**Product**
A connected robot car for teaching: a 1/10-scale, rear-drive buggy that carries a plug-in controller module and sensors, open for students to wire and program.

**Who needs it, and why**
- Colleges and training labs that teach embedded control and driving algorithms.
- Desk boards don't show what slip, delay and uneven floors do to a program.
- Volume: 100 cars a year.

**Must mate with**
- Controller module: 40 × 30 mm, 100-pin plug, 0.4 mm pitch.
- Student add-on boards, 100 g in all.
- Battery: 7.2 V, 3000 mAh lithium-ion pack, 135 × 47 × 25 mm, 200 g. It is changed by hand, with the electronics in place.

**Size and mass**
- At most 430 long, 275 wide and 160 mm high, standing with wheels straight.
- At most 2.0 kg with battery, without add-on boards.

**Driving**
- At least 5 m/s on a smooth floor; climbs a 1 in 5 ramp continuously.
- Turns round within a 1.5 m circle.
- Crosses a 10 mm cable cover with one wheel and keeps all four wheels on the floor.
- 20 minutes of driving per charge.

**Sensing**
- Sees obstacles ahead from 20 to 150 cm.
- Follows a dark line on a pale floor.
- Measures distance driven in steps of 20 mm or finer.

**Handling and safety**
- Survives a hand leaning on top with 100 N, and a 100 N push on the nose.
- A blow on a front wheel must not break the steering.
- One switch on the car cuts drive and steering while the controller keeps running.
- A light cover, up to 150 g, can be carried over the electronics.

**Environment**
Indoors, on vinyl, wood and short carpet, with dust and fluff. Students take it apart often, with ordinary screwdrivers.

# The design

## What the brief asks of wheels and motor

I size at 2.1 kg, the limit plus add-on boards. A 1 in 5 ramp needs 2.1 × 9.81 × 0.196 = 4.0 N, or 0.17 N m on 86 mm rear wheels. A common 540 motor gives about 0.03 N m continuously and 15,000 rpm free. The ramp therefore needs a reduction above 5.8. At 85 % of free speed, 5 m/s needs one below 11.5. I take 9.29.

A hand at the deck's rear corner puts about 74 of its 100 N on one wheel. With the car's weight, that wheel carries 80 N.

## Layout: battery in the middle, motor behind the axle

| Choice | Taken | Weighed | Why it loses |
|---|---|---|---|
| Motor | Behind the rear axle | Ahead of it | Only 15 mm is free between battery bay and differential housing; the motor's barrel is 42 mm. The wheelbase and turning circle would grow |
| Reduction | Three meshes, with an idler | One mesh | 158 teeth at module 0.8 make a 126 mm gear beside an 86 mm wheel |
| | | Two meshes | The 49.6 mm spur gear would pass 2.8 mm from the axle line, through the 11 mm joint cup |
| Rear axle | Differential | Solid axle | In the tightest turn the outer wheel runs about 1.6 times as fast as the inner |
| Wheels | Sprung wishbones | Rigid frame | A cable cover under one wheel lifts another |

The battery lies lengthwise on the tub's floor. Beside it the left wall is only 37.5 mm high. Lifted over that wall, the pack reaches 62.5 mm and, at nominal sizes, passes under the deck, whose lowest screw heads in its way are at 63.1 mm. One thumb screw frees its holder.

## Getting 9.29 to 1 past the drive shaft

The train is 17:60, then 19:22:50. The idler moves the spur gear 41 mm from the axle line, which leaves 10.7 mm to the joint cup. At stall, 0.2 N m becomes 0.71 N m on the stepped gear and 93 N on its 19 teeth. Over 12.5 mm of shared face that is 93 / (12.5 × 0.8 × 0.31) = 30 MPa, under half of the 65 MPa or so at which acetal yields; the teeth's life under repeated stalls is to be tested. The pinion is brass and has a grub screw on the motor shaft's flat.

Before losses the differential receives 0.2 × 9.29 = 1.86 N m at stall, half for each wheel. With about 10 N on the rear wheels, the tyres slip near 0.35 N m. Motor screws in slots set the mesh by ±0.4 mm. A 1 mm laminate plate and windows in the barrel lessen the heat that reaches the nylon; how warm it gets is to be tested.

## Steering that gives way

The kingpins lean back 20°. Each tyre's contact lies 11.5 mm outboard and 14 mm behind its kingpin, 18 mm in all. With half the car on the front, turning on the spot takes 10.3 × 0.8 × 0.018 = 0.15 N m, or 0.11 N m at the 15 mm horn. The servo gives 0.4 N m.

A rigid horn would pass every wheel blow to the servo's gears. A preloaded wire coil between two keyed halves holds up to 0.2 N m, then yields. At ±45° of servo the wheels turn 38° inside and 27° outside.

## Springs, travel and the floor

The dampers have 10 mm of bump and 6 mm of droop. At the wheels this gives about 15 mm up in front and 14 mm behind. Front springs are 1.1 mm wire, rear ones 1.2 mm, both compressed from 44 to 36 mm at ride height. The lowest sole is 15.5 mm above the floor.

A leaning hand exceeds what the springs carry, so the rod ends meet the damper glands and carry it. The sole is then less than 1 mm from the floor, and touches it once the tyres give.

## Deck, rails and nose

Two 8 mm steel rails stand above the boards on the deck, so a hand laid across them meets them first. Their feet are 33.5 mm outboard of the deck posts. With 100 N on the middle of one rail, each foot bends the deck by 50 × 33.5 = 1.7 N m. Over a strip some 40 mm wide, a sheet 3 mm thick would bear 28 MPa, and twice as much with the hand over one foot. Polycarbonate yields at about 60 MPa, too close for a leaning hand, so the sheet is 4 mm thick: 56 × (3/4)² = 31.5 MPa. At the posts' screw holes the stress is higher, and has yet to be worked out. It stays clear, so students see the wiring.

Students' boards stand on the main board between the rails, on four 11 mm posts beside a 40-pin socket of 2.54 mm pitch. The brief gives them no size, so I set one: 80 × 54 mm, with M3 holes 70 × 44 mm apart. Above a board 1.6 mm thick, 20.8 mm remain to the rails' tops, so parts up to 15 mm tall stay clear of a hand across the rails.

The bumper's ribs butt on the bulkhead, so a push doesn't hang on its screws. Skids 16 mm above the floor flank the line sensor.

## Pieces at 100 cars a year

| Pieces | Material | Process | What it asks of the shape |
|---|---|---|---|
| Tub, arms, towers, gearbox, carriers, wheels | PA12 | Laser sintering | No mould per shape at this volume; pin holes and bearing seats are machined afterwards |
| Tyres | Natural rubber | Press moulding | Open beads, so the core comes out |
| Spur gear, idler, differential case | Acetal | Turned, hobbed | Necks below the tooth roots |
| Five bevels | PA6-GF30 | Injection moulding | Two small tools replace 500 cut gears a year; gates off the rubbing faces |
| Pinion; star hub | Brass | Turned; pinion hobbed | Room for a thread; press fits for pins |
| Cups, rear axles | Free-cutting steel | Turned, case-hardened at the cups | Slots end in drilled holes against quench cracks |
| Front axles; drive shafts | Free-cutting steel | Turned; front axles zinc-plated | Fits turned under for the plating |
| Hexagon hubs | Aluminium | Milled | A slot sinks the hub pin |
| Damper bodies, caps, pistons; rods | Acetal; stainless steel | Turned | Lead-in for the seals |
| Saver coil, springs | Spring steel | Coiled | Open legs; plain seats |
| Deck; rails; panel bracket | Polycarbonate; stainless steel; aluminium | Milled; bent; laser-cut | Flat sheet and simple bends |

Bought parts: motor, servo, 60 A speed controller, ball bearings, screw pins, ball joints, distance sensor, speaker, lamps and connectors.

## Wires that let the deck come off

Battery and drive leads end in XT60 plugs; a 30 A fuse sits in the battery's red wire. A flat cable arches from the main board to the front panel. The line sensor's wires run in a groove 2.5 mm deep in the sole, behind four fingers. The wheel-speed lead is tied to the right rear upper arm, so it moves with the suspension.

## Building and repairing

The rear end with its differential, the front end and the servo are built as units and screwed to the tub. Tie rods, speed controller, wheels and panel follow, then the complete deck, and the battery last. Four screws and the plugs release the deck. With the right rear wheel off, three screws open the gear cover over pinion and spur gear.

## Check against the brief

Several things I call for aren't yet in the model that follows, and they hold up its release: above all fasteners that students can undo often, and a motor that brakes the car once the drive is cut.

| Target | Verdict |
|---|---|
| 430 × 275 × 160 mm | Met: 386 long, 246 over the axle ends, about 140 over the cable arch |
| 2.0 kg | 1.6 kg estimated; to be weighed |
| 5 m/s | 7.3 m/s free, about 6 at rated torque; to be tested |
| 1 in 5 ramp | To be tested: 0.17 N m needed, 0.19 with the cover, 0.25 rated at the differential; only the rest is left for rolling resistance, which carpet raises |
| 1.5 m circle | About 1.2 m from the wheel angles; to be tested |
| 10 mm cover | To be tested: 14 mm of upward travel and 15.5 mm under the sole exceed its height, but a bottomed suspension would touch it |
| 20 minutes | 3 Ah / 7 A = 26 min; current to be tested |
| Obstacles, 20 to 150 cm | Met in distance by the bought sensor's rating, but its narrow beam runs level 120 mm above the floor and misses lower obstacles; those need a second, lower sensor |
| Line following | To be tested on real floors |
| Distance steps | Met: ten white blades give an edge every 13.5 mm |
| Hand-changed battery | Not shown yet: with the deck in place only 0.6 mm is left under its screw heads, less the tolerances of tub, posts and pack. The left wall and the equally high boss of the holder's screw must be lower, or the heads sunk |
| Module and add-on boards | Met for add-on boards by a 40-pin socket and four posts; their 100 g sinks the car about 1 mm. The module's 100-pin socket is a DF40; the buyer must confirm the plug's series and its place on the module |
| 100 N on top | To be tested. The bare sheet loaded in its middle would sag about 5 mm, where one 3 mm thick would sag 12 mm; rails and board must stiffen it. A hand laid lengthwise fits into the 114 mm between the rails and presses on the boards, so that is to be tested too, with a student's board in place |
| 100 N on the nose | To be tested |
| Wheel blow | With the servo straight, the coil limits it to 0.4 N m at full lock. Knocked over from the opposite lock, it reaches 0.2 × 135 / 45 = 0.6 N m, above the servo's 0.4, and 1800 MPa in the wire. The coil must be softer, with more turns, and then tested |
| Stop switch | Met by the circuit: one toggle on the main board cuts motor and servo, and the controller runs on |
| Light cover | To be tested; it rests in front and clips behind, and needs an opening over the stop switch |
| Ordinary screwdrivers | Missed in part: nuts need wrenches, the pinion's grub screw a 1.5 mm key, and tapping screws wear their nylon threads when they are undone often. Every fastener that students undo, hinge pins included, must turn by hand or with an ordinary screwdriver, and hold in metal threads without shaking loose; bosses may have to grow |
| Dust and fluff | To be tested; the drive shafts' joints are open |

These weak spots stay open:
- The bumper leads the distance sensor by only 3 mm, so it doesn't guard the sensor in a fast crash. It must reach further forward; 44 mm of the allowed length are left.
- The cover isn't held down at its front rest, which needs a pin and clip like the rear one.

Two more could hurt someone:
- There is no mechanical brake; with the drive cut, the car rolls on, which I don't accept. The motor must then brake it without skidding the rear wheels. What load it brakes on, what contact joins the two when the supply is gone, and how the speed controller bears that have to be worked out; the stopping distance is to be tested. On a ramp the car still rolls, so its manual must ask for a barrier at the foot.
- A stall draws about 32 A, so the controller must drop the throttle before the fuse or motor suffers. Students write its program, and a 30 A fuse carries 32 A for long. At half throttle a stall takes only about 8 A from the battery, hardly more than driving. So a second small controller on the main board, which no student's program can reach, cuts the drive when throttle is given and the wheel sensor sees no edge for 1 s. It also reckons the motor's heat from current and throttle, and cuts the drive before the motor runs hot. Only the stop switch, turned off and on, restores the drive. The small controller stores the cut and the reckoned heat, so neither the main switch nor a change of battery clears them. The limits are to be tested, also with fluff in the motor's windows.

design.py (build123d, millimetres) builds the pieces and their assembly, and ends with product, the parts list, where each made piece names the folder of its shop programs. Its other words: bodies: what moves as one, the first standing still; joins: how the copies of a body hold; joints: a tree, each at 0 in the pose drawn; stops: copies that meet at the end of a range; loops: pins that close a linkage; couples: gears, screws, belts and cables; rolls: how it runs on the floor; springs: their two ends; cables: drawn only; order: each copy with the way it comes from, and how far; show: about six seconds of the product at work; along: threaded on before the wire is fixed; yearly: how many are made in a year; spec: the ratings, loads, sizes and flows of such a product; drives: what moves each axis; tools: tool points with their payload. Part 1 of 4:

FILE: design.py
"""A 1/10 scale rear-drive buggy that carries a controller board and sensors. The nose points to -Y, the car's left is +X."""

import math
from functools import cache

from build123d import *


# ---- Stance
WHEELBASE = 260
FRONT_TRACK, REAR_TRACK = 215, 206
FRONT_TYRE_R, REAR_TYRE_R = 41, 43
KICK = 20  # the front suspension leans back by this angle
FRONT_WHEEL_TURN, REAR_WHEEL_TURN = -30, -60
SIDES = (1, -1)  # left, right

# ---- Fits
PIN_D, PIN_HOLE, PIN_PILOT = 3, 3.2, 2.4  # screw pins: plain shank in a hole reamed after sintering, self-cutting tip
PILOT, CLEAR = 2.3, 3.4  # for 2.9 tapping screws and M3
SMALL_PILOT, SMALL_CLEAR = 1.7, 2.4  # for 2.2 tapping screws
PLAY = 0.3  # between sintered faces that turn on each other
EYE_D = 8
SHAFT_D, JOURNAL_D, SHOULDER_D = 5, 4.99, 7
ZINC = 0.005  # on the front axles, whose fits are turned under by it
CROSS_PIN_D = 2
WHEEL_BEARING, GEAR_BEARING, DIFF_BEARING = (5, 11, 4), (5, 8, 2.5), (10, 15, 4)  # MR115, MR85, 6700: bore, outside, width

# ---- Wheels, about their middle plane, Z outward
FRONT_RIM_R, REAR_RIM_R = 30, 32
FLANGE, RIM_WALL, RIM_LIP, BEAD, DISH_DEPTH = 2, 1.3, 1.2, 2.6, 2.6
FRONT_RIM_HALF, REAR_RIM_HALF = 12, 17.5
SPOKES, WINDOW_INSET, WINDOW, NUT_WELL_D = 5, 5, (5.6, 10), 13
FRONT_BEARINGS_AT, FRONT_NUT_AT = (-4, 5), 9
BEARING_SPACER, SEAT_FLOAT = (5.1, 7, 5), 0.2  # the nut clamps the inner rings on the spacer, and the seats' floors stand back
HEX_AF, HEX_AT, HEX_LENGTH, REAR_NUT_AT = 12, 2.5, 5, 14
GROOVES_AT, GROOVE_W, GROOVE_DEPTH = (-6.6, -2.2, 2.2, 6.6), 1.7, 1.5
CROWN_HALF, CROWN_DROP, REAR_CROWN_DROP = 9.8, 2.6, 2.8
SPIKE_ROWS, SPIKE_PITCH, SPIKES_ROUND, SPIKE_H, SPIKE_BASE, SPIKE_TIP = 7, 5, 32, 2.6, 2.3, 1.2
MARKER_R, MARKER_T, MARKER_BLADES = (12.3, 14.5, 21), 0.2, 10  # an edge passes the sensor every 13.5 mm of road

# ---- Front suspension, about the axle in its leaning frame: (X, Z) of each pin
F_LOWER_IN, F_LOWER_OUT = (18, -13), (88, -13)
F_UPPER_IN, F_UPPER_OUT = (25, 16), (85, 16)
F_LOWER_BOSS, F_LOWER_LUGS = (-17, 11), (-22, 18)
F_UPPER_LUG, F_UPPER_HALF = 9.5, 16
CARRIER_HALF, FORK_HALF = 4.5, 11
KINGPIN_X, KNUCKLE_HALF, JAW, KINGPIN_LENGTH = 96, 6, 4.5, 25
AXLE_ROOT, AXLE_STEP, KNUCKLE_NOSE = -3.5, 2, 6.8  # from the kingpin
AXLE_ROOT_D, AXLE_FLAT, AXLE_HOLE = 6.8, 2.6, 3.4
STEER_BALL, STEER_ARM_HALF = (-1, 20), 3  # from the kingpin; the arm meets the carrier just past full lock
F_DAMPER_X, F_DAMPER_LEAN, F_DAMPER_BOSS = 64, 26, -12
BULKHEAD_HALF, BULKHEAD_BOTTOM, BULKHEAD_TOP = 13.5, -17, 20
F_TOWER_Y, F_TOWER_FOOT, F_TOWER_SCREWS = (9, 14), 3.5, ((-7, 1), (7, 1))
MOUNT_SCREWS, MOUNT_LUG = ((14.5, 32), (19, 37.5)), 6
MOUNT_PAD = (9, (29, 38), (18.5, 21.5))  # half width, Y and Z; level, from the axle
F_FOOT_SCREWS = ((-8, 12), (8, 12), (-8, 25), (8, 25))  # level, from the axle
CHEEK_SCREW, CHEEK_FRONT, CHEEK_T = (18.5, -15), 14.5, 4  # level, from the axle
NOSE_POSTS = (10.5, 19)  # X of the posts under the panel's bracket
BUMPER_HALF, BUMPER_SEAT, BUMPER_T, BUMPER_SCREWS = 45, 28, 3, ((0, -16), (-8, -3), (8, -3))
BUMPER_RIBS, BUMPER_RIB_T = (-12, -4, 4, 12), 2.5
LINE_Y, LINE_BOARD_Z = -21, -17  # level, from the axle
SKID_X, SKID_Z = (14, 19), -25  # lower than the line sensor's lenses, and clear of the floor at full bump
LINE_HOLES = ((-10.3, -4.5), (10.3, -4.5))  # from the line board's middle

# ---- Rear suspension, about the differential
R_LOWER_IN, R_LOWER_OUT = (22, -15), (88, -15)
R_UPPER_IN, R_UPPER_OUT = (24, 17), (86, 17)
R_LOWER_BOSS, R_LOWER_LUGS = 14, (-19, 21)
R_UPPER_BOSS, R_UPPER_LUGS = (-12.7, -3.7), (-17.7, 4.3)
R_CARRIER_LOW, R_FORK_HALF = 7, 14
R_DAMPER_X, R_DAMPER_Y, R_DAMPER_LEAN = 70, -16, 22
R_BEARINGS_AT = (93, 101)
R_TOWER_Y, R_TOWER_SCREWS, R_TOWER_KNOB = (-6.5, -2), ((-10.5, 31), (10.5, 31)), (44, 54.5)
BODY_POST_Y, BODY_PLATE_Z, CLIP_Z = 8.5, 67, 71.5
SPEED_BOARD_X, SPEED_SCREWS = 107, ((-7, 13), (7, 13))
R_FOOT_SCREWS, R_EAR_SCREWS, R_EAR_T = ((-8, -33), (8, -33)), ((-18, -31), (18, -31)), 3.5

# ---- Dampers, filled with silicone oil of 100 cSt; Z from the top eye toward the bottom eye
DAMPER_LENGTH, BUMP, DROOP = 68, 10, 6
EYE_W, EYE_HOLE, STEP_D = 5, 4.2, 4
CAP_D, CAP_TOP, CAP_SEAT, CAP_END = 17.4, 7.5, 10, 20
FLUTES, FLUTE_D, FLUTE_R, FLUTE_END = 12, 2.381, 9.3, 17.5
CAP_THREAD, GLAND_THREAD = (14, 1), (10, 0.75)
DAMPER_BORE, DAMPER_OD = 10, 12.6
DIAPHRAGM_T, DIAPHRAGM_RIM = 0.7, 0.9  # clamped, free
AIR_D, AIR_TOP, VENT_D, VENT_AT = 8, 8.8, 1, (0, 3.4)  # the diaphragm's room, for the oil that the rod displaces
CHAMBER_END, NOSE_FROM, NOSE_END, GLAND_END = 34.4, 35.6, 41.6, 43
SEAL_D, SEAL_ROOM = 6.6, 2.2  # soft rings, 50 Shore A, squeezed 10 %: they drag by about 1 N
SEAL_LEAD, SEAL_LEAD_ANGLE = 0.7, 20  # the seat's mouth is wider than a free ring (ISO 3601-2)
ROD_D, ROD_TOP, ROD_END, ROD_THREAD = 3, 24, 60, 7
CLIP_GROOVE, CLIP_T, CLIPS_AT, PISTON_T = 2.3, 0.6, (24.8, 27.8), 2.3
SPRING_OD, SPRING_FITTED, SPRING_COILS = 16.5, 36, 7
FRONT_SPRING, REAR_SPRING = (1.1, 44), (1.2, 44)  # wire, free length: they carry the car at the height drawn

# ---- Gear train, about the differential: (Y, Z) of each shaft, widths along X
MODULE, BACKLASH = 0.8, 0.1
PINION_Z, SPUR_Z, STEP_Z, IDLER_Z, RING_Z = 17, 60, 19, 22, 50
IDLER_WAY, SPUR_WAY, MOTOR_WAY = 56, 4, -42
RATIO = SPUR_Z / PINION_Z * RING_Z / STEP_Z
GEAR_HALF, IDLER_SHAFT, SPUR_SHAFT = 8, (-14, 14), (-35, 10)
SPUR_X, STEP_X = (-30.5, -25.5), (-10, 4.5)
PINION_X, PINION_HUB_D, GRUB_X = (-31, -25, -20.3), 9.5, -22.7
MOTOR_FACE, MOTOR_D, MOTOR_LENGTH, MOTOR_PILOT, MOTOR_HOLES = -16, 35.8, 50, 13, 25  # 540 can motor
MOTOR_SHAFT_D, MOTOR_FLAT = 3.175, 1.2
MOTOR_SET = 0.4  # the motor slides so far each way, to set the mesh
MOTOR_ROOM = MOTOR_D + 2 * MOTOR_SET + 0.4
BOX_ROOM, BOX_HALF, BOX_FLANGE, BOX_WALL = 13.2, 15.5, 6, 2.4
MOTOR_WALL, COVER_X, BUMP_X = (-19.5, -17), -34, -40
BOX_SCREWS = ((-21, 18), (24, 42.5), (51, 29), (27, -12))
COVER_SCREWS = ((7, 43), (62, 36), (33, -7))
COVER_EAR, SPIGOT = 3, 1.4
SPIGOT_D, SPIGOT_SLOT, SPIGOT_SLIDE = 4.9, 5.4, 0.2  # the idler's shaft dowels the halves; the spigots only stop them turning about it
DIFF_FLOAT, SPUR_FLOAT = 0.2, 0.4  # at each end, so that the housing's screws never load the balls
VENT_WAYS, VENT_SPAN, VENT_X = (-105, -60, -15, 30), 30, (4, 9.5, 14)  # windows round the motor: from, and to at left and right
BOX_RIB_X, BOX_RIB = (8, 9.5), 1.5

# ---- Differential, Z along the axle from its middle
BEVEL_MODULE, SIDE_Z, PLANET_Z, PLANETS, BEVEL_FACE = 1, 21, 12, 3, 4
CASE_BORE, CASE_OD, CASE_ROOM, CASE_HALF, CASE_RIM = 26, 37.6, 9, 12.5, 9.5
DIFF_BEARING_AT, DIFF_SCREW_R, DIFF_SCREW_SEAT = 13, 15.7, 10.6
DIFF_HEAD_ROOM, DIFF_PILOT_END = 4.5, -0.5
STAR_D, STAR_T, STAR_PIN = 13, 5, (3.2, 15.2)
SIDE_BACK, PLANET_BACK, PLANET_HUB_D, SIDE_PIN_AT = 8.1, 10.4, 8.4, 7.9
SIDE_HUB_D, PLANET_HUB_END = 11.5, CASE_BORE / 2 - 0.7
GATE_WELL_D, GATE_WELL = 6.2, 0.4  # in a planet's hub, so that the gate's scar stays clear of the case

# ---- Drive shafts
INNER_BALL_X, OUTER_BALL_X = 24.5, 86.5
BALL_D, BONE_D, CUP_D, CUP_BORE, CUP_SLOT = 6, 3.6, 11, 6.3, 2.2
CUP_MOUTH, SLOT_END, CUP_FLOOR = 4, 1.4, 4  # from the ball's middle
HEX_PIN_X, HEX_BOSS = 106.7, 0.3  # the pin lies sunk in the hub, whose boss meets only the bearing's inner ring

# ---- Tub: Y, half width at the floor, half width at the rim
TUB_ROWS = ((-108, 15, 17), (-98, 25, 28), (-88, 31, 33), (-74, 32, 35), (-40, 41, 48), (-5, 56, 63), (25, 63, 70), (58, 63, 70), (76, 52, 58), (92, 35, 39), (103, 31, 34))
TUB_SOLE, TUB_BOTTOM, TUB_FLOOR, TUB_CHINE, TUB_RIM, TUB_NOSE_RIM, TUB_WALL = 15.5, 18, 20.5, 24, 41, 34, 2.2
BATTERY, BATTERY_Y = (47, 135, 25), 20.5
HATCH_Z = 37.5  # the left wall is so low beside the battery, which goes in and out there under the deck
HOOK_X, HOOKS_Y, TONGUE_W = (-34, -25.8), (-25, 72), 10
HOLDER_SCREW, HOLDER_T = (59, 50), 2.5
PAD, PAD_PRESSED = (26, 50, 2), 1.4  # foam on the battery
CONTROLLER, CONTROLLER_AT, TAPE_T = (30, 38, 16), (-42.5, 44), 1
LEAD_GROOVE = (5.6, 2.5)  # in the sole, for the line sensor's lead
LEAD_FINGER, LEAD_FINGERS_Y = (4, 5, 1), (-82, -94, -106, -118)  # they reach across the groove from alternate sides, and the wires are tucked in behind them

# ---- Steering
SERVO, SERVO_BACK_Y, SERVO_Z, SERVO_SHAFT_X = (40, 35, 20), -50, 31, 10  # standard servo, lying on its side
SERVO_LUG, SERVO_HOLES = (26.5, 29), (48, 10)
SPLINE_TEETH, SPLINE_D, SPLINE_ROOT, SPLINE_LENGTH = 25, 5.9, 5.4, 3  # the standard servo's output
SAVER_Y, SAVER_D = -87.5, 18
SAVER_BACK, SAVER_FLANGE, SAVER_SPLIT, SAVER_PLATE, SAVER_POST_END, SAVER_FACE = -2.1, 0.8, 4.2, 8.9, 9.8, 11.5
RING_WIRE, RING_PITCH, RING_TURNS, RING_BEND, RING_REACH = 1.5, 1.6, 4, 2, 15.5
RING_GAP, RING_PRELOAD = 62, 45  # degrees: it opens at 0.2 N m, and a wheel knocked to full lock raises that to 0.4 N m and 1200 MPa
BASE_KEY, HORN_KEY = (9.8, 12), (12.3, 19)  # radii
SAVER_SKIRT_BORE, KEY_BUTTRESS = 13.8, 6.4  # a skirt round the servo's boss carries the base's key, and a buttress braces it under the ring's front leg
HORN_R, HORN_BALLS, STEER_RANGE = 15, 4, 45
STUD_THREAD = 6
STUD_BALL_D, STUD_HEIGHT, SOCKET_LENGTH, ROD_GRIP = 5, 5.7, 15, 8
POST_DEPTH = 8

# ---- Deck, rails and boards
DECK, DECK_CORNER, DECK_Y, DECK_Z = (134, 170, 4), 5, 17.5, 66
DECK_POSTS = (55, 161)
RAIL_D, RAIL_SPAN, RAIL_GAUGE, RAIL_HEIGHT, RAIL_BEND = 7.938, 152, 122, 31, 10
RAIL_FOOT, RAIL_HOLE = (4.2, 8, 12), 4.5
WASHER_T, RAIL_WASHER = 0.5, (4.3, 9, 0.8)
MAIN_BOARD, MAIN_HOLES, BOARD_SPACER = (110, 152, 1.6), (101, 143), 12
MODULE_BOARD, MODULE_AT, MODULE_GAP = (40, 30, 1), (31, 27.5), 3  # from the main board's middle
MODULE_HOLES = ((17, -12), (-17, 12))
RADIO_BOARD, RADIO_AT, RADIO_GAP = (32, 23, 0.8), (6.5, 4), 4  # from the module's middle
RADIO_HOLES = ((-13.5, -7), (-13.5, 7))
STUDENT_Y, STUDENT_HOLES, STUDENT_GAP = -20, (70, 44), 11  # add-on boards, from the main board's middle; their socket lies between the rear posts
LINE_BOARD, SPEED_BOARD = (27, 16, 1), (20, 13, 1.6)

# ---- Front panel, about the speaker: X across, Y up
PANEL_Y, PANEL_Z, PANEL_T = -154.7, 84, 1.6
PANEL_OUTLINE = ((50, -20), (50, -6), (30, 44), (-30, 44), (-50, -6), (-50, -20))
PANEL_SCREWS, PANEL_GAP = ((-19, 0), (19, 0), (-16, 15), (16, 15)), 6
BRACKET_T, BRACKET_SCREWS = 2.66, ((-15, -36), (15, -36), (-15, -10), (15, -10))
SPEAKER_D, SPEAKER_HOLE = 28, 24.5
RANGER_UP, RANGER_HOLES, RANGER_PLUG = 36, 37, 12.4
RANGER_PADS, SPEAKER_PADS = (18, 2), (-16.5, 5)  # Y and pitch
HEADLIGHT_AT, SIDE_LIGHT_AT = (30, -2), (51, -16)

# ---- Switches and connectors, from the middle of their boards
XH = XH_PITCH, XH_END, XH_HALF, XH_HEIGHT, XH_PLUG_TOP = 2.5, 2.45, 2.9, 7, 9.8  # JST XH, upright
PH = PH_PITCH, PH_END, PH_HALF, PH_DEPTH, PH_PLUG_TOP = 2, 2.95, 2.75, 6, 8.4  # JST PH, lying on surface pads
SENSOR_WAYS, PANEL_WAYS = 4, 11
SWITCHES_AT = ((-26, 31), (-42, 31))  # main switch, drive stop
SWITCH_PITCH, SWITCH_HOLE, POWER_HOLE, POWER_WIRE = 4.7, 1.9, 2.4, 3.4
SPEED_SOCKET_AT, LINE_SOCKET_AT, PANEL_SOCKET_AT = (3.5, 71), (-24, -70.5), (12.5, -70.5)
PULSE_HEADERS_AT, PULSE_PITCH = ((-18.5, 67.5), (-36.5, 67.5)), 2.54  # servo, speed controller
BATTERY_PADS, DRIVE_PADS = ((-50.5, 45), (-50.5, 51)), ((-50.5, 21), (-50.5, 15))  # plus, minus
ENGINE_PLUG_AT, RADIO_PLUG_AT, ENGINE_WAYS, RADIO_WAYS = (13, 2), (0, -8), 100, 20
PANEL_INLET_AT, LINE_INLET_AT = (0, 34), (0, 1)  # the sockets' backs
TIE_X, TIE_W, TIE_T = 34, 2.5, 1  # on the right rear upper arm
SPEED_PADS = ((-5, 4.6), (-6.8, 4.6), (-8.6, 4.6))  # plus, pulse, minus
BATTERY_PLUG_AT, FUSE_AT, DRIVE_PLUG_AT = (43, 15), (38, -16), (-42.5, 8)  # they lie loose on the tub's shelves
XT60_PITCH, XT60_HEIGHT, FUSE_HOLDER = 7.2, 8.1, (11, 24, 11)
BULLETS_AT, BULLET_WAY, BULLET_HALF = ((13.5, 139, 94), (19, 139, 96)), (-0.15, 0.8, 0.6), 11  # in the motor's leads

# ---- Worked out
FRONT_Y, REAR_Y = -WHEELBASE / 2, WHEELBASE / 2
FRONT_LEVEL = Pos(0, FRONT_Y, FRONT_TYRE_R)
FRONT = FRONT_LEVEL * Rot(-KICK, 0, 0)
LEVEL = Rot(KICK, 0, 0)  # a level frame, seen from the leaning one
REAR = Pos(0, REAR_Y, REAR_TYRE_R)
DECK_TOP = DECK_Z + DECK[2]
MAIN = Pos(0, DECK_Y, DECK_TOP + BOARD_SPACER)
MAIN_TOP = MAIN * Pos(0, 0, MAIN_BOARD[2])
ENGINE = MAIN_TOP * Pos(*MODULE_AT, MODULE_GAP)
RADIO = ENGINE * Pos(*RADIO_AT, MODULE_BOARD[2] + RADIO_GAP)
PANEL = Pos(0, PANEL_Y, PANEL_Z) * Rot(90, 0, 0)
HOLDER_Z = TUB_FLOOR + BATTERY[2] + PAD_PRESSED
SAVER_HUB_D, RING_R = SAVER_D - 2 * (RING_WIRE + PLAY), (SAVER_D - RING_WIRE) / 2
RING_LEG_TURN = math.degrees(math.acos(RING_BEND / (RING_R + RING_BEND)))  # from the coil into a leg that points straight out
RING_COIL = 360 * RING_TURNS - RING_GAP - 2 * (90 - RING_LEG_TURN)
RING_LEG = RING_REACH - (RING_R + RING_BEND) * math.sin(math.radians(RING_LEG_TURN))
SERVO_LUG_Y = SERVO_BACK_Y - SERVO_LUG[0]
EYE_FACE = EYE_W / 2 + PLAY
FRONT_DISH_BACK, REAR_DISH_BACK = FRONT_RIM_HALF - DISH_DEPTH, REAR_RIM_HALF - DISH_DEPTH
KINGPIN_SEAT = KNUCKLE_HALF + PLAY + JAW


def polar(radius, angle, start=(0, 0)):
    return start[0] + radius * math.cos(math.radians(angle)), start[1] + radius * math.sin(math.radians(angle))


def corners(width, length, y=0):
    return [(s * width / 2, y + t * length / 2) for t in (-1, 1) for s in SIDES]


def mirrored(points):
    """A closed outline from its half at +X."""
    return [*points, *((-x, y) for x, y in reversed(points) if x)]


IDLER = polar(MODULE * (RING_Z + IDLER_Z) / 2, IDLER_WAY)
SPUR = polar(MODULE * (IDLER_Z + STEP_Z) / 2, SPUR_WAY, IDLER)
MOTOR = polar(MODULE * (SPUR_Z + PINION_Z) / 2, MOTOR_WAY, SPUR)
MOTOR_SCREWS = [polar(MOTOR_HOLES / 2, MOTOR_WAY + 90 * s, MOTOR) for s in SIDES]
F_DAMPER_TOP = polar(DAMPER_LENGTH, 90 + F_DAMPER_LEAN, (F_DAMPER_X, F_LOWER_IN[1]))
R_DAMPER_TOP = polar(DAMPER_LENGTH, 90 + R_DAMPER_LEAN, (R_DAMPER_X, R_LOWER_IN[1]))
LINE_POSTS = [(x, LINE_Y + y) for x, y in LINE_HOLES]
MOUNT_HOLES = [(s * x, z) for s in SIDES for x, z in MOUNT_SCREWS]
GATE_HALF = BULKHEAD_HALF + 0.1
SERVO_POSTS = [(s * SERVO_HOLES[0] / 2, SERVO_LUG_Y + POST_DEPTH / 2) for s in SIDES]
PLANET_WAYS = [360 * k / PLANETS for k in range(PLANETS)]
DIFF_SCREWS = [polar(DIFF_SCREW_R, a + 180 / PLANETS) for a in PLANET_WAYS]

# ======== Features. Points across an axis are (Y, Z) for "x", (X, Z) for "y" and (X, Y) for "z".

ADD, CUT, KEEP = Mode.ADD, Mode.SUBTRACT, Mode.INTERSECT
ACROSS = {"x": (Plane.YZ, 1), "y": (Plane.XZ, -1), "z": (Plane.XY, 1)}


def shape(points, radius=0):
    """A polygon, its corners rounded."""
    twice_area = sum(a[0] * b[1] - a[1] * b[0] for a, b in zip(points, [*points[1:], points[0]]))
    with BuildSketch() as sketch:
        Polygon(*(points if twice_area > 0 else points[::-1]), align=None)
        if radius:
            fillet(sketch.vertices(), radius)
    return sketch.sketch


def discs(points, d):
    with BuildSketch() as sketch:
        with Locations(*points):
            Circle(d / 2)
    return sketch.sketch


def lobe(a, da, b, db):
    """Two circles and the tangents between them."""
    way = math.degrees(math.atan2(b[1] - a[1], b[0] - a[0]))
    lean = math.degrees(math.acos((da - db) / 2 / math.dist(a, b)))
    with BuildSketch() as sketch:
        with BuildLine():
            ends = [polar(d / 2, way + s * lean, c) for c, d, s in ((a, da, 1), (a, da, -1), (b, db, -1), (b, db, 1))]
            ThreePointArc(ends[0], polar(da / 2, way + 180, a), ends[1])
            Line(ends[1], ends[2])
            ThreePointArc(ends[2], polar(db / 2, way, b), ends[3])
            Line(ends[3], ends[0])
        make_face()
    return sketch.sketch


def path(points):
    """A closed outline of lines and arcs: (x, y, "via") is a point on an arc between its neighbours."""
    with BuildSketch() as sketch:
        with BuildLine():
            ring = [*points, points[0]]
            for k, (a, b) in enumerate(zip(ring, ring[1:])):
                if len(b) == 3:
                    ThreePointArc(a, b[:2], ring[k + 2])
                elif len(a) == 2:
                    Line(a, b)
        make_face()
    return sketch.sketch


def prism(axis, sketch, start, end, mode=ADD, frame=Location()):
    plane, way = ACROSS[axis]
    extrude(frame * plane.offset(way * start).location * sketch, end - start, dir=Plane(frame * plane.location).z_dir * way, mode=mode)


def bosses(axis, points, d, start, end, frame=Location()):
    prism(axis, discs(points, d), start, end, ADD, frame)


def holes(axis, points, d, start, end, frame=Location()):
    prism(axis, discs(points, d), start, end, CUT, frame)


def block(xs, ys, zs, mode=ADD, radius=0, frame=Location()):
    prism("z", shape([(xs[0], ys[0]), (xs[1], ys[0]), (xs[1], ys[1]), (xs[0], ys[1])], radius), *zs, mode, frame)


def lead_ins(axis, points, d, face, inward, depth=0.4, frame=Location()):
    """Chamfers the mouths of holes in a face; inward is +1 or -1 along the axis."""
    plane, way = ACROSS[axis]
    with Locations(*[frame * plane.offset(way * face).location * Pos(*p) * Rot(90 - 90 * way * inward, 0, 0) for p in points]):
        Cone(d / 2 + depth, d / 2, depth, align=(Align.CENTER, Align.CENTER, Align.MIN), mode=CUT)


def spin(section, mode=ADD):
    """Revolves a section in (radius, Z) about Z."""
    revolve(Plane.XZ.location * section, Axis.Z, mode=mode)


def turned(outside, inside=None, mode=ADD):
    """A round body from its outside and its bore, each a list of (diameter, Z) from the low end up."""
    inside = inside or [(0, outside[0][1]), (0, outside[-1][1])]
    spin(path([(p[0] / 2, *p[1:]) for p in (*outside, *reversed(inside))]), mode)


def sector(middle, span, inner, outer):
    """A piece of a ring, between two radii."""
    arc = lambda radius, s: [polar(radius, middle - s * span / 2), (*polar(radius, middle), "via"), polar(radius, middle + s * span / 2)]
    return path([*arc(outer, 1), *arc(inner, -1)])


def spline_outline():
    return [polar((SPLINE_ROOT if k % 2 else SPLINE_D) / 2, 180 * k / SPLINE_TEETH) for k in range(2 * SPLINE_TEETH)]


def hexagon(across_flats):
    with BuildSketch() as sketch:
        RegularPolygon(across_flats / 2, 6, major_radius=False)
    return sketch.sketch


def flank(teeth, module, radius, backlash):
    """Half the angle, in degrees, that a 20 degree involute tooth spans at a radius."""
    pitch, pressure = module * teeth / 2, math.radians(20)
    here = math.acos(min(pitch * math.cos(pressure) / radius, 1))
    return math.degrees((math.pi * module / 2 - backlash) / (2 * pitch) + math.tan(pressure) - pressure - math.tan(here) + here)


def tip_d(teeth):
    return MODULE * (teeth + 2)


def spur_teeth(teeth):
    pitch = MODULE * teeth / 2
    root, tip = pitch - 1.25 * MODULE, pitch + MODULE
    foot = max(root, pitch * math.cos(math.radians(20)))
    points = []
    for k in range(teeth):
        at = lambda r, s: polar(r, 360 * k / teeth + s * flank(teeth, MODULE, r, BACKLASH))
        rise = lambda s: [at(root, s)] * (foot > root) + [at(foot, s), (*at(pitch, s), "via"), at(tip, s)]
        points += [*rise(-1), (*polar(tip, 360 * k / teeth), "via"), *reversed(rise(1)), (*polar(root, 360 * (k + 0.5) / teeth), "via")]
    return path(points)


def bevel_gaps(teeth, mate):
    """Cuts straight bevel teeth, whose cones meet at the origin, for a mate at 90 degrees. A tooth stands on +X."""
    cone = math.atan2(teeth, mate)
    distance, virtual = BEVEL_MODULE * math.hypot(teeth, mate) / 2, teeth / math.cos(cone)
    pitch = BEVEL_MODULE * virtual / 2
    heel = Plane(Vector(math.sin(cone), 0, math.cos(cone)) * distance, (math.cos(cone), 0, -math.sin(cone)), (math.sin(cone), 0, math.cos(cone)))
    side = lambda h, s: polar(pitch + h, s * (180 / virtual - flank(virtual, BEVEL_MODULE, pitch + h, 0.2)), (-pitch, 0))
    root, tip = -1.25 * BEVEL_MODULE, 1.15 * BEVEL_MODULE
    gap = path([side(root, -1), (*side(0, -1), "via"), side(tip, -1), (tip + BEVEL_MODULE / 2, 0), side(tip, 1), (*side(0, 1), "via"), side(root, 1)]).face()
    with BuildPart(mode=Mode.PRIVATE) as cutter:
        loft([scale(heel.location * gap, f, about=(0, 0, 0), mode=Mode.PRIVATE).face() for f in (0.5, 1.4)], ruled=True)
    with PolarLocations(0, teeth, 180 / teeth):
        add(cutter.part, mode=CUT)


def bevel_point(teeth, mate, inward, above):
    """(diameter, Z) of a point of a bevel's blank: inward from the heel along the cone, above the pitch cone at the heel."""
    cone, distance = math.atan2(teeth, mate), BEVEL_MODULE * math.hypot(teeth, mate) / 2
    f = 1 - inward / distance
    return 2 * f * (distance * math.sin(cone) + above * math.cos(cone)), f * (distance * math.cos(cone) - above * math.sin(cone))


# ======== Tub and what lies in it


def tub_outline(z, inset=0):
    """The tub's plan at a height: a chine above the floor, then a wall that leans out a little."""
    half = lambda floor, rim: floor if z < TUB_CHINE else rim - (TUB_RIM - z) / 17
    ends = {TUB_ROWS[0][0]: inset, TUB_ROWS[-1][0]: -inset}
    return Pos(0, 0, z) * shape(mirrored([(half(floor, rim) - inset, y + ends.get(y, 0)) for y, floor, rim in TUB_ROWS]), 7 - inset)


def make_tub():
    bay, bay_ends = BATTERY[0] / 2 + 0.5, (BATTERY_Y - BATTERY[1] / 2 - 0.5, BATTERY_Y + BATTERY[1] / 2 + 0.5)
    posts = corners(*DECK_POSTS, DECK_Y)
    front_screws = [(x, FRONT_Y + y) for x, y in F_FOOT_SCREWS]
    rear_screws = [(x, REAR_Y + y) for x, y in R_FOOT_SCREWS]
    ears = [(x, REAR_Y + y) for x, y in R_EAR_SCREWS]
    nose, tail = TUB_ROWS[0][0], TUB_ROWS[-1][0]
    with BuildPart() as tub:
        loft([tub_outline(z) for z in (TUB_BOTTOM, TUB_CHINE, TUB_RIM)], ruled=True)
        for s in SIDES:  # switch pads
            prism("z", shape([(s * 34, -75), (s * 37.5, -75), (s * 43.5, -56), (s * 39, -56)]), TUB_CHINE + 1, TUB_RIM - 3)
        loft([tub_outline(TUB_FLOOR, 1.8), tub_outline(TUB_CHINE + 1, TUB_WALL), tub_outline(TUB_RIM + 1, TUB_WALL)], ruled=True, mode=CUT)
        prism("x", shape([(nose - 1, TUB_NOSE_RIM), (-90, TUB_NOSE_RIM), (-77, TUB_RIM + 0.1), (nose - 1, TUB_RIM + 0.1)]), -40, 40, CUT)
        prism("x", shape([(bay_ends[0] - 4.5, TUB_RIM + 0.5), (bay_ends[0] - 0.5, HATCH_Z), (bay_ends[1] + 0.5, HATCH_Z), (bay_ends[1] + 4.5, TUB_RIM + 0.5)]), bay, 75, CUT)
        # Tongue and cheeks, a channel round the bulkhead's foot; the sole under it; the gates for bulkhead and gearbox
        tip, cheek, outside = front_screws[0][1] - 5, FRONT_Y + CHEEK_FRONT, GATE_HALF + CHEEK_T
        cheek_screw = [(FRONT_Y + CHEEK_SCREW[0], FRONT_TYRE_R + CHEEK_SCREW[1])]
        block((-BULKHEAD_HALF, BULKHEAD_HALF), (tip, nose + 6), (TUB_BOTTOM, TUB_FLOOR), radius=3)
        prism("z", shape(mirrored([(BULKHEAD_HALF, tip), (BULKHEAD_HALF, nose), (24, -97), (29, -88), (29, -78)]), 3), TUB_SOLE, TUB_BOTTOM)
        prism("x", shape([(cheek, TUB_SOLE), (cheek, TUB_NOSE_RIM - 3.5), (nose, TUB_NOSE_RIM), (nose + 6, TUB_NOSE_RIM), (nose + 6, TUB_SOLE)]), -outside, outside)
        holes("z", front_screws, 6.4, TUB_SOLE, TUB_BOTTOM)
        block((-GATE_HALF, GATE_HALF), (cheek - 1, nose + 9), (TUB_FLOOR, TUB_RIM + 1), CUT)
        block((-BULKHEAD_HALF - 0.2, BULKHEAD_HALF + 0.2), (tail - 9, tail + 1), (TUB_FLOOR, TUB_RIM + 1), CUT)
        holes("x", cheek_screw, CLEAR, -outside, outside)
        block((-LEAD_GROOVE[0] / 2, LEAD_GROOVE[0] / 2), (tip, -78), (TUB_SOLE, TUB_SOLE + LEAD_GROOVE[1]), CUT)
        reach, width, thick = LEAD_FINGER
        for s, y in zip(2 * SIDES, LEAD_FINGERS_Y):
            block((s * LEAD_GROOVE[0] / 2, s * (LEAD_GROOVE[0] / 2 - reach)), (y - width / 2, y + width / 2), (TUB_SOLE, TUB_SOLE + thick))
        # Battery bay
        for s in SIDES:
            block((s * bay, s * (bay + 1.8)), (bay_ends[0] - 1.5, bay_ends[1] + 1.8), (TUB_FLOOR, 33))
            block((s * 10, s * bay), (bay_ends[0] - 1.5, bay_ends[0]), (TUB_FLOOR, 29))
        block((-bay, bay), (bay_ends[1], bay_ends[1] + 1.8), (TUB_FLOOR, 33))
        for y in HOOKS_Y:  # eyes for the holder's tongues
            block(HOOK_X, (y - TONGUE_W / 2 - 2.5, y + TONGUE_W / 2 + 2.5), (TUB_FLOOR, HOLDER_Z + HOLDER_T + 2.5), radius=1)
            block(HOOK_X, (y - TONGUE_W / 2 - PLAY, y + TONGUE_W / 2 + PLAY), (HOLDER_Z - PLAY, HOLDER_Z + HOLDER_T), CUT)
        bosses("z", [HOLDER_SCREW], EYE_D + 1, TUB_FLOOR, HATCH_Z)
        holes("z", [HOLDER_SCREW], 4, HATCH_Z - 5.5, HATCH_Z)  # for an M3 insert
        # Deck posts, screwed from below, and seats for the gearbox's ears
        bosses("z", posts, 10, TUB_FLOOR, TUB_RIM)
        for x, y in ears:
            block((x - 4, x + 4), (y - 4, tail - 1), (TUB_FLOOR, TUB_RIM), radius=2)
        holes("z", posts, 6.5, TUB_BOTTOM, TUB_RIM - 3)
        holes("z", posts, CLEAR, TUB_RIM - 3, TUB_RIM)
        holes("z", ears, PILOT, TUB_RIM - 12, TUB_RIM)
        holes("z", [*front_screws, *rear_screws, *SERVO_POSTS], CLEAR, TUB_BOTTOM, TUB_FLOOR)
    return tub.part


def make_battery_holder():
    """A ribbed strap over the battery: two tongues hook in at the right, a thumb screw holds its arm down at the left."""
    ys, foot, (screw_x, screw_y) = (HOOKS_Y[0] - 14, HOOKS_Y[1] + 10), HATCH_Z - HOLDER_Z, HOLDER_SCREW
    tip = HOOK_X[0] + 2
    with BuildPart() as holder:
        block((-15, 15), ys, (0, HOLDER_T), radius=4)
        for y in HOOKS_Y:
            prism("y", shape([(tip, 0), (0, 0), (0, 6), (-15, 6), (HOOK_X[1] + 1, HOLDER_T), (tip + 1.5, HOLDER_T), (tip, 1.2)]), y - TONGUE_W / 2, y + TONGUE_W / 2)
        prism("y", shape([(0, 0), (screw_x - 17, 0), (screw_x - 11, foot), (screw_x + 6, foot), (screw_x + 6, foot + HOLDER_T), (screw_x - 7, foot + HOLDER_T), (screw_x - 14, 4.5), (0, 6)]), screw_y - 6, screw_y + 6)
        for x in (-12, -6, 0, 6, 12):
            prism("x", shape([(ys[0] + 3, HOLDER_T), (ys[1] - 3, HOLDER_T), (ys[1] - 9, 6), (ys[0] + 9, 6)]), x - 0.75, x + 0.75)
        holes("z", [HOLDER_SCREW], CLEAR, foot, foot + HOLDER_T)
    return holder.part


def make_servo_post():
    """Stands on the tub's floor behind a lug of the servo."""
    screw_z = SERVO_Z + SERVO_HOLES[1] / 2 - TUB_FLOOR
    with BuildPart() as post:
        block((-3.7, 3.7), (-POST_DEPTH / 2, POST_DEPTH / 2), (0, screw_z + 4.5), radius=1)
        holes("z", [(0, 0)], PILOT, 0, 9)
        holes("y", [(0, screw_z)], PILOT, -POST_DEPTH / 2, POST_DEPTH / 2)
    return post.part


def saver_key(radii, start, end):
    """A wedge between the legs of the ring."""
    apex = (0, RING_WIRE / 2 / math.sin(math.radians(RING_GAP / 2)))
    with BuildSketch(mode=Mode.PRIVATE) as key:
        add(sector(90, RING_GAP, *radii))
        add(shape([apex, *(polar(2 * radii[1], 90 + s * RING_GAP / 2, apex) for s in SIDES)]), mode=KEEP)
    prism("z", key.sketch, start, end)


def make_saver_base():
    """Sits on the servo's shaft, Z forward."""
    with BuildPart() as base:
        turned([(SAVER_SKIRT_BORE, 0), (SAVER_SKIRT_BORE, SAVER_BACK), (SAVER_D, SAVER_BACK), (SAVER_D, SAVER_FLANGE), (SAVER_HUB_D, SAVER_FLANGE), (SAVER_HUB_D, SAVER_SPLIT), (6, SAVER_SPLIT), (6, SAVER_POST_END - 0.2), (5.6, SAVER_POST_END)])
        prism("z", sector(90, 2 * RING_GAP, SAVER_SKIRT_BORE / 2, BASE_KEY[1]), SAVER_BACK, SAVER_FLANGE)
        saver_key(BASE_KEY, SAVER_FLANGE, SAVER_PLATE - PLAY)
        prism("z", sector(90 - RING_GAP / 2, RING_GAP, *BASE_KEY), SAVER_FLANGE, KEY_BUTTRESS)
        prism("z", shape(spline_outline()), 0, SPLINE_LENGTH, CUT)
        holes("z", [(0, 0)], 3.2, SPLINE_LENGTH, SAVER_POST_END)
    return base.part


def make_saver_ring():
    """A coil of spring wire: its legs pinch the keys of base and horn, and part under a blow."""
    with BuildPart() as ring:
        with BuildLine() as wire:
            coil = Helix(RING_PITCH, RING_PITCH * RING_COIL / 360, RING_R)
            for end, way in ((0, -1), (1, 1)):
                here, heading = coil @ end, (coil % end) * way
                out, turn = Vector(here.X, here.Y).normalized(), math.radians(RING_LEG_TURN)
                bend = TangentArc(here, here + (heading * math.sin(turn) + out * (1 - math.cos(turn))) * RING_BEND, tangent=heading)
                Line(bend @ 1, bend @ 1 + (bend % 1) * RING_LEG)
        with BuildSketch(Plane(wire.wire() @ 0, z_dir=wire.wire() % 0)):
            Circle(RING_WIRE / 2)
        sweep(path=wire.wire())
    return ring.part


def make_saver_horn():
    balls = [(s * HORN_BALLS, HORN_R) for s in SIDES]
    with BuildPart() as horn:
        turned([(SAVER_HUB_D, SAVER_SPLIT), (SAVER_HUB_D, SAVER_PLATE), (SAVER_D, SAVER_PLATE), (SAVER_D, SAVER_FACE)])
        for ball in balls:
            prism("z", lobe((0, 0), SAVER_D - 2, ball, 6), SAVER_PLATE, SAVER_FACE)
        saver_key(HORN_KEY, SAVER_FLANGE + PLAY, SAVER_FACE)
        holes("z", [(0, 0)], 6.3, SAVER_SPLIT, SAVER_FACE)
        holes("z", [(0, 0)], 7.6, SAVER_POST_END - PLAY, SAVER_FACE)
        holes("z", balls, PIN_PILOT, 0, SAVER_FACE)
    return horn.part


def make_tie_rod(length):
    with BuildPart() as rod:
        Cylinder(PIN_D / 2, length, align=(Align.CENTER, Align.CENTER, Align.MIN))
        chamfer(rod.edges().filter_by(GeomType.CIRCLE), 0.3)
    return rod.part


# ======== Front suspension

BRACKET_BACK = PANEL_Y + PANEL_GAP + BRACKET_T


def make_bulkhead():
    floor = TUB_FLOOR - FRONT_TYRE_R
    bracket_y, bracket_screws = BRACKET_BACK - FRONT_Y, [(x, PANEL_Z + z - FRONT_TYRE_R) for x, z in BRACKET_SCREWS]
    lower, upper = ([(s * x, z) for s in SIDES] for x, z in (F_LOWER_IN, F_UPPER_IN))
    front, back = F_LOWER_LUGS
    with BuildPart() as bulkhead:
        prism("x", shape([(front, BULKHEAD_BOTTOM), (back, BULKHEAD_BOTTOM), (back, -2), (F_TOWER_Y[1] + 1, 6), (F_TOWER_Y[1], BULKHEAD_TOP), (-F_UPPER_LUG, BULKHEAD_TOP), (-14, -6), (front, -9)]), -BULKHEAD_HALF, BULKHEAD_HALF)
        block((-BULKHEAD_HALF, BULKHEAD_HALF), (6, F_FOOT_SCREWS[-1][1] + 4), (floor, floor + 10), radius=2, frame=LEVEL)
        block((-BULKHEAD_HALF, BULKHEAD_HALF), (0, 30), (floor - 5, floor), CUT, frame=LEVEL)
        for ys in ((front, F_LOWER_BOSS[0] - PLAY), (F_LOWER_BOSS[1] + PLAY, back)):
            prism("y", lobe(lower[0], EYE_D, lower[1], EYE_D), *ys)
        prism("y", lobe(upper[0], EYE_D, upper[1], EYE_D), -F_UPPER_LUG, F_UPPER_LUG)
        block((-BULKHEAD_HALF - 1, BULKHEAD_HALF + 1), (0, 30), (floor - 5, floor), CUT, frame=LEVEL)
        low, high = bracket_screws[0][1] - 4.5, bracket_screws[-1][1] + 4
        for s in SIDES:  # posts for the panel's bracket, and a web between them
            prism("x", shape([(bracket_y, low), (bracket_y, high), (-5, high), (2, 20), (-2, low)], 1), s * NOSE_POSTS[0], s * NOSE_POSTS[1], frame=LEVEL)
        block((-NOSE_POSTS[0], NOSE_POSTS[0]), (bracket_y, bracket_y + 2.5), (high - 17, high - 7), frame=LEVEL)
        prism("x", shape([(-9, -6), (12, -6), (12, 5), (10, 9.5), (-6.5, 9.5)], 2), -7.5, 7.5, CUT)  # hollow
        prism("y", shape([(-7.5, -6), (7.5, -6), (7.5, 7), (-7.5, 7)], 2), -22, 0, CUT)
        holes("y", lower, PIN_HOLE, front, 0)
        holes("y", lower, PIN_PILOT, 0, back)
        holes("y", upper, PIN_HOLE, -F_UPPER_LUG, F_UPPER_LUG)
        lead_ins("y", lower, PIN_HOLE, front, 1)
        lead_ins("y", upper, PIN_HOLE, -F_UPPER_LUG, 1)
        holes("y", bracket_screws, PILOT, bracket_y, bracket_y + 9.5, LEVEL)
        holes("z", F_FOOT_SCREWS, PILOT, floor, floor + 9, LEVEL)
        holes("x", [CHEEK_SCREW], PILOT, -BULKHEAD_HALF, BULKHEAD_HALF, LEVEL)
        holes("z", BUMPER_SCREWS, PILOT, BULKHEAD_BOTTOM, BULKHEAD_BOTTOM + 9)
        holes("z", F_TOWER_SCREWS, PILOT, BULKHEAD_TOP - 9, BULKHEAD_TOP)
    return bulkhead.part


def make_front_tower():
    tops = [(s * F_DAMPER_TOP[0], F_DAMPER_TOP[1]) for s in SIDES]
    with BuildPart() as tower:
        block((-BULKHEAD_HALF, BULKHEAD_HALF), (-5, F_TOWER_Y[1]), (BULKHEAD_TOP, BULKHEAD_TOP + F_TOWER_FOOT), radius=1)
        block((-BULKHEAD_HALF, BULKHEAD_HALF), F_TOWER_Y, (BULKHEAD_TOP, BULKHEAD_TOP + 9))
        for s, top in zip(SIDES, tops):
            prism("y", lobe((s * 13, BULKHEAD_TOP + 7.5), 14, top, 9), *F_TOWER_Y)
            prism("y", lobe((s * 12.5, BULKHEAD_TOP + 2), 2, (s * (F_DAMPER_TOP[0] - 4), F_DAMPER_TOP[1]), 2), 5, F_TOWER_Y[0])  # rib
            prism("y", lobe((s * 24, 37.5), 3.5, (s * 28, 41.5), 3), F_TOWER_Y[1] - 2, F_TOWER_Y[1], CUT)
        bosses("y", tops, 9, EYE_FACE, F_TOWER_Y[0])
        holes("y", tops, PIN_PILOT, EYE_FACE, F_TOWER_Y[1])
        holes("y", MOUNT_HOLES, SMALL_CLEAR, *F_TOWER_Y)
        holes("z", F_TOWER_SCREWS, CLEAR, BULKHEAD_TOP, BULKHEAD_TOP + F_TOWER_FOOT)
    return tower.part


def make_body_mount():
    """A bridge behind the front tower; the flat cable passes under its pad."""
    half, ys, zs = MOUNT_PAD
    back = F_TOWER_Y[1]
    with BuildPart() as mount:
        block((-half, half), ys, zs, radius=1, frame=LEVEL)
        for s in SIDES:
            prism("x", shape([(20, zs[0] + 1), (23, 26.5), (28, 26.5), (ys[1] - 2, zs[1]), (ys[1] - 2, zs[0]), (ys[0] - 2, zs[0])]), s * (half - 1), s * (half + 4), frame=LEVEL)
            prism("y", lobe(*(v for x, z in MOUNT_SCREWS for v in ((s * x, z), 6))), back, back + MOUNT_LUG)
        block((-BUMPER_HALF, BUMPER_HALF), (0, back), (0, 50), CUT)
        holes("y", MOUNT_HOLES, SMALL_PILOT, back, back + MOUNT_LUG)
    return mount.part


def make_bumper():
    under, butt = BULKHEAD_BOTTOM - BUMPER_T, F_LOWER_LUGS[0]
    with BuildPart(mode=Mode.PRIVATE) as blade:
        prism("x", path([(-31, -14.5), (-40.5, -2, "via"), (-47, 15.5), (-48.6, 16.4, "via"), (-49.5, 14.8), (-42.7, -3.2, "via"), (-32.8, -16.3), (-31.2, -16.2, "via")]), -BUMPER_HALF, BUMPER_HALF, frame=LEVEL)
        prism("y", shape(mirrored([(BUMPER_HALF, -16.5), (BUMPER_HALF, 16.5)]), 8), -55, -25, KEEP, LEVEL)
    with BuildPart() as bumper:
        # Plate and ribs run into the blade, and a wall between the ribs butts on the bulkhead
        prism("z", shape(mirrored([(SKID_X[1], 2), (SKID_X[1], -19), (BUMPER_SEAT, -27), (BUMPER_SEAT, -45)])), under, BULKHEAD_BOTTOM)
        block((-BULKHEAD_HALF, BULKHEAD_HALF), (butt - BUMPER_T, butt), (BULKHEAD_BOTTOM, -9))
        for x in BUMPER_RIBS:
            prism("x", shape([(butt, BULKHEAD_BOTTOM), (butt, -9), (-50, -5), (-50, BULKHEAD_BOTTOM)]), x - BUMPER_RIB_T / 2, x + BUMPER_RIB_T / 2)
        for s in SIDES:
            prism("x", shape([(-27, BULKHEAD_BOTTOM), (-27, -14), (-50, -6), (-50, BULKHEAD_BOTTOM)]), s * (BUMPER_SEAT - BUMPER_RIB_T), s * BUMPER_SEAT)
        prism("x", path([(-32, -15.5), (-41.6, -2.6, "via"), (-48.3, 15.2), (-60, 15.2), (-60, -15.5)]), -BUMPER_HALF, BUMPER_HALF, CUT, LEVEL)
        add(blade.part)
        # Ramped skids on both sides of the line board, and its seats
        for s in SIDES:
            prism("x", path([(-32, -15.8), (-26.5, -22, "via"), (-19, SKID_Z), (-12, SKID_Z), (-7, -19), (-7, -17.6), (-38, -6.2), (-37, -9.6)]), s * SKID_X[0], s * SKID_X[1], frame=LEVEL)
            block((s * BULKHEAD_HALF, s * BUMPER_SEAT), (butt - 0.5, 2), (BULKHEAD_BOTTOM - 0.6, 0), CUT)  # room for the arm
        bosses("z", LINE_POSTS, 6, LINE_BOARD_Z, -10.5, LEVEL)
        holes("z", LINE_POSTS, SMALL_PILOT, LINE_BOARD_Z, LINE_BOARD_Z + 6.5, LEVEL)
        holes("z", BUMPER_SCREWS, CLEAR, under, BULKHEAD_BOTTOM)
    return bumper.part


def fork(x, gap, half, depth=EYE_D / 2 + 1.5):
    """An arm's end at x: two eyes, the front one drilled for a screw pin and the rear one for its tip."""
    bosses("y", [(x, 0)], EYE_D, -half, half)
    block((x - depth, x + EYE_D), (-gap - PLAY, gap + PLAY), (-EYE_D, EYE_D), CUT)
    holes("y", [(x, 0)], PIN_HOLE, -half, 0)
    holes("y", [(x, 0)], PIN_PILOT, 0, half)
    lead_ins("y", [(x, 0)], PIN_HOLE, -half, 1)


def pockets(outline, half, web=1.6):
    """Lightens an arm from both faces, so that it serves either side of the car."""
    for s in SIDES:
        prism("z", shape(outline, 1.2), s * web / 2, s * half, CUT)


def make_front_lower_arm():
    length, damper = F_LOWER_OUT[0] - F_LOWER_IN[0], F_DAMPER_X - F_LOWER_IN[0]
    front, back = F_LOWER_BOSS
    with BuildPart() as arm:
        prism("z", shape([(0, front), (10, front), (damper - 4, -FORK_HALF), (length, -FORK_HALF), (length, FORK_HALF), (0, back)]), -3, 3)
        bosses("y", [(0, 0)], EYE_D, front, back)
        bosses("y", [(damper, 0), (damper + 6, 0)], 7.5, F_DAMPER_BOSS, FORK_HALF)
        prism("z", shape([(7, front + 4.5), (damper - 13, -6.5), (damper - 13, -4), (7, 4.5)], 1.2), -4, 4, CUT)
        pockets([(14, back - 3.5), (damper - 11, back - 4), (damper - 11, -1.5)], 3)
        pockets([(damper + 11.5, -7), (length - 8.5, -7), (length - 8.5, 7), (damper + 11.5, 7)], 3)
        block((damper - 9, damper + 10), (-EYE_FACE, EYE_FACE), (-4, 4), CUT, 1)
        fork(length, CARRIER_HALF, FORK_HALF, 7)
        holes("y", [(0, 0)], PIN_HOLE, front, back)
        lead_ins("y", [(0, 0)], PIN_HOLE, front, 1)
        holes("y", [(damper, 0), (damper + 6, 0)], EYE_HOLE, F_DAMPER_BOSS, 0)
        holes("y", [(damper, 0), (damper + 6, 0)], PIN_PILOT, 0, FORK_HALF)
    return arm.part


def make_front_upper_arm():
    length, inside = F_UPPER_OUT[0] - F_UPPER_IN[0], F_UPPER_LUG + PLAY
    with BuildPart() as arm:
        prism("z", shape([(0, -F_UPPER_HALF), (34, -F_UPPER_HALF), (52, -FORK_HALF), (length, -FORK_HALF), (length, FORK_HALF), (52, FORK_HALF), (34, F_UPPER_HALF), (0, F_UPPER_HALF)]), -2.5, 2.5)
        fork(0, F_UPPER_LUG, F_UPPER_HALF)
        prism("z", shape([(7.5, -inside), (34, -inside - 0.5), (41, -5), (41, 5), (34, inside + 0.5), (7.5, inside)], 2), -4, 4, CUT)  # the damper's window
        block((0, 12), (-inside, inside), (-4, 4), CUT)
        for s in SIDES:
            prism("z", shape([(43.5, s * 1.2), (51, s * 1.2), (51, s * 6.8), (43.5, s * 8.5)], 1.2), -4, 4, CUT)
        fork(length, CARRIER_HALF, FORK_HALF)
    return arm.part

def make_front_carrier():
    """The C between the arms, about its kingpin."""
    lower, upper = ((x - KINGPIN_X, z) for x, z in (F_LOWER_OUT, F_UPPER_OUT))
    mouth = KNUCKLE_HALF + PLAY
    with BuildPart() as carrier:
        prism("y", shape([(-13.5, lower[1] + 3), lower, (-3, -mouth - JAW), (-3, mouth + JAW), (-6.5, mouth + JAW), upper, (-13.5, upper[1] - 2)]), -CARRIER_HALF, CARRIER_HALF)
        bosses("y", [lower, upper], EYE_D, -CARRIER_HALF, CARRIER_HALF)
        prism("z", lobe((0, 0), 2 * CARRIER_HALF, (-6, 0), 2 * CARRIER_HALF), -mouth - JAW, mouth + JAW)
        bosses("z", [(0, 0)], 7, KINGPIN_SEAT - KINGPIN_LENGTH, -mouth)
        prism("y", shape([(-9, -mouth), (8, -mouth), (8, mouth), (-9, mouth)], 1), -6, 6, CUT)
        holes("y", [lower, upper], PIN_HOLE, -CARRIER_HALF, CARRIER_HALF)
        lead_ins("y", [lower, upper], PIN_HOLE, -CARRIER_HALF, 1)
        lead_ins("y", [lower, upper], PIN_HOLE, CARRIER_HALF, -1)
        holes("z", [(0, 0)], PIN_HOLE, 0, mouth + JAW)
        holes("z", [(0, 0)], PIN_PILOT, KINGPIN_SEAT - KINGPIN_LENGTH, 0)
        lead_ins("z", [(0, 0)], PIN_HOLE, mouth + JAW, -1)
    return carrier.part


def make_knuckle():
    with BuildPart() as knuckle:
        bosses("z", [(0, 0)], 11.5, -KNUCKLE_HALF, KNUCKLE_HALF)
        bosses("x", [(0, 0)], 10.5, 0, KNUCKLE_NOSE)
        prism("z", lobe((0, 0), 7, STEER_BALL, 6.5), -STEER_ARM_HALF, STEER_ARM_HALF)
        holes("x", [(0, 0)], SHOULDER_D, AXLE_ROOT - PLAY, KNUCKLE_NOSE)
        block((AXLE_ROOT - PLAY, AXLE_STEP), (AXLE_FLAT + 0.1, SHOULDER_D / 2 + 0.3), (-2.5, 2.5))  # a ledge clocks the axle's flat and stops its step
        lead_ins("x", [(0, 0)], SHOULDER_D, KNUCKLE_NOSE, -1)
        holes("z", [(0, 0)], PIN_HOLE, -KNUCKLE_HALF, KNUCKLE_HALF)
        holes("z", [STEER_BALL], PIN_PILOT, -STEER_ARM_HALF, STEER_ARM_HALF)
    return knuckle.part


def nut_end(shoulder, tip, journal=JOURNAL_D):
    """An axle's end: a relief, then M4."""
    return [(journal, shoulder - 0.3), (journal - 0.6, shoulder), (3, shoulder), (3, shoulder + 1.1), (4, shoulder + 1.1), (4, tip - 0.5), (3, tip)]


def front_axle_outline():
    wheel = FRONT_TRACK / 2 - KINGPIN_X
    seat, journal, bearing = SHOULDER_D + 0.06 - 2 * ZINC, JOURNAL_D - 2 * ZINC, wheel + FRONT_BEARINGS_AT[0]
    root = [(AXLE_ROOT_D - 1, AXLE_ROOT), (AXLE_ROOT_D, AXLE_ROOT + 0.5), (AXLE_ROOT_D, AXLE_STEP), (seat, AXLE_STEP + 0.5)]
    return [*root, (seat, bearing), (journal, bearing), *nut_end(wheel + FRONT_NUT_AT - 0.4, wheel + FRONT_NUT_AT + 6, journal)]


def make_front_axle():
    """Pressed into the knuckle; its flat finds the ledge there before the press begins, so that the kingpin meets its hole."""
    with BuildPart() as axle:
        turned(front_axle_outline())
        block((-5, 5), (AXLE_FLAT, 5), (AXLE_ROOT, AXLE_STEP), CUT)
        holes("x", [(0, 0)], AXLE_HOLE, -5, 5)
    return axle.part


# ======== Wheels and tyres


def rim(radius, half, nut_at):
    """Barrel with bead seats, and a shallow dish with five windows and a well for the nut."""
    bed, lip, rib, back, well = radius - FLANGE, half - RIM_LIP, half - RIM_LIP - BEAD, half - DISH_DEPTH, NUT_WELL_D / 2
    edge = lambda s: [(bed, s * (rib - 1)), (bed + 1.2, s * (rib - 1)), (bed + 1.2, s * rib), (bed, s * rib), (bed, s * lip), (radius, s * lip), (radius, s * half), (bed + 0.5, s * half), (bed - RIM_WALL, s * (half - 1.1))]
    spin(shape([*edge(1), *reversed(edge(-1))]))
    spin(path([(0, nut_at - 2), (well + 1.3, nut_at - 2), (well + 1.3, back), (bed - 0.5, back), (bed - 0.5, back + 1.5), (17, back + 2.2, "via"), (well, back + 2.5), (well - 0.8, nut_at), (0, nut_at)]))
    base = radius - WINDOW_INSET
    for k in range(SPOKES):
        prism("z", Rot(0, 0, 360 * k / SPOKES) * shape([(base - WINDOW[0], 0), (base, -WINDOW[1] / 2), (base, WINDOW[1] / 2)], 0.8), back, half, CUT)


def make_front_wheel():
    inner, outer = FRONT_BEARINGS_AT
    _, seat, width = WHEEL_BEARING
    barrel, web = FRONT_RIM_R - FLANGE - 0.5, (inner + width + SEAT_FLOAT, outer - SEAT_FLOAT)
    with BuildPart() as wheel:
        rim(FRONT_RIM_R, FRONT_RIM_HALF, outer + width)
        bosses("z", [(0, 0)], 15, inner, FRONT_DISH_BACK)
        for k in range(SPOKES):
            prism("y", shape([(7, inner + 2), (barrel, 3), (barrel, FRONT_DISH_BACK), (7, FRONT_DISH_BACK)]), -0.6, 0.6, frame=Rot(0, 0, 360 * (k + 0.5) / SPOKES))
        turned([(seat + 0.8, inner), (seat, inner + 0.4), (seat, web[0]), (9, web[0]), (9, web[1]), (seat, web[1]), (seat, outer + width), (seat + 0.8, FRONT_DISH_BACK + 0.1)], mode=CUT)
    return wheel.part


def make_rear_wheel():
    socket = HEX_AT + HEX_LENGTH
    with BuildPart() as wheel:
        rim(REAR_RIM_R, REAR_RIM_HALF, REAR_NUT_AT)
        bosses("z", [(0, 0)], 17.5, HEX_AT + 1, REAR_NUT_AT - 1)
        for k in range(SPOKES):
            prism("y", shape([(7, socket), (12, REAR_DISH_BACK), (7, REAR_DISH_BACK)]), -0.6, 0.6, frame=Rot(0, 0, 360 * (k + 0.5) / SPOKES))
        prism("z", hexagon(HEX_AF + PLAY), HEX_AT, socket, CUT)
        holes("z", [(0, 0)], SHAFT_D + PLAY, socket, socket + 2.5)
        holes("z", [(0, 0)], 4 + PLAY, socket, REAR_NUT_AT)
    return wheel.part


def both_sides(points):
    return [*points, *((p[0], -p[1], *p[2:]) for p in reversed(points) if p[1])]
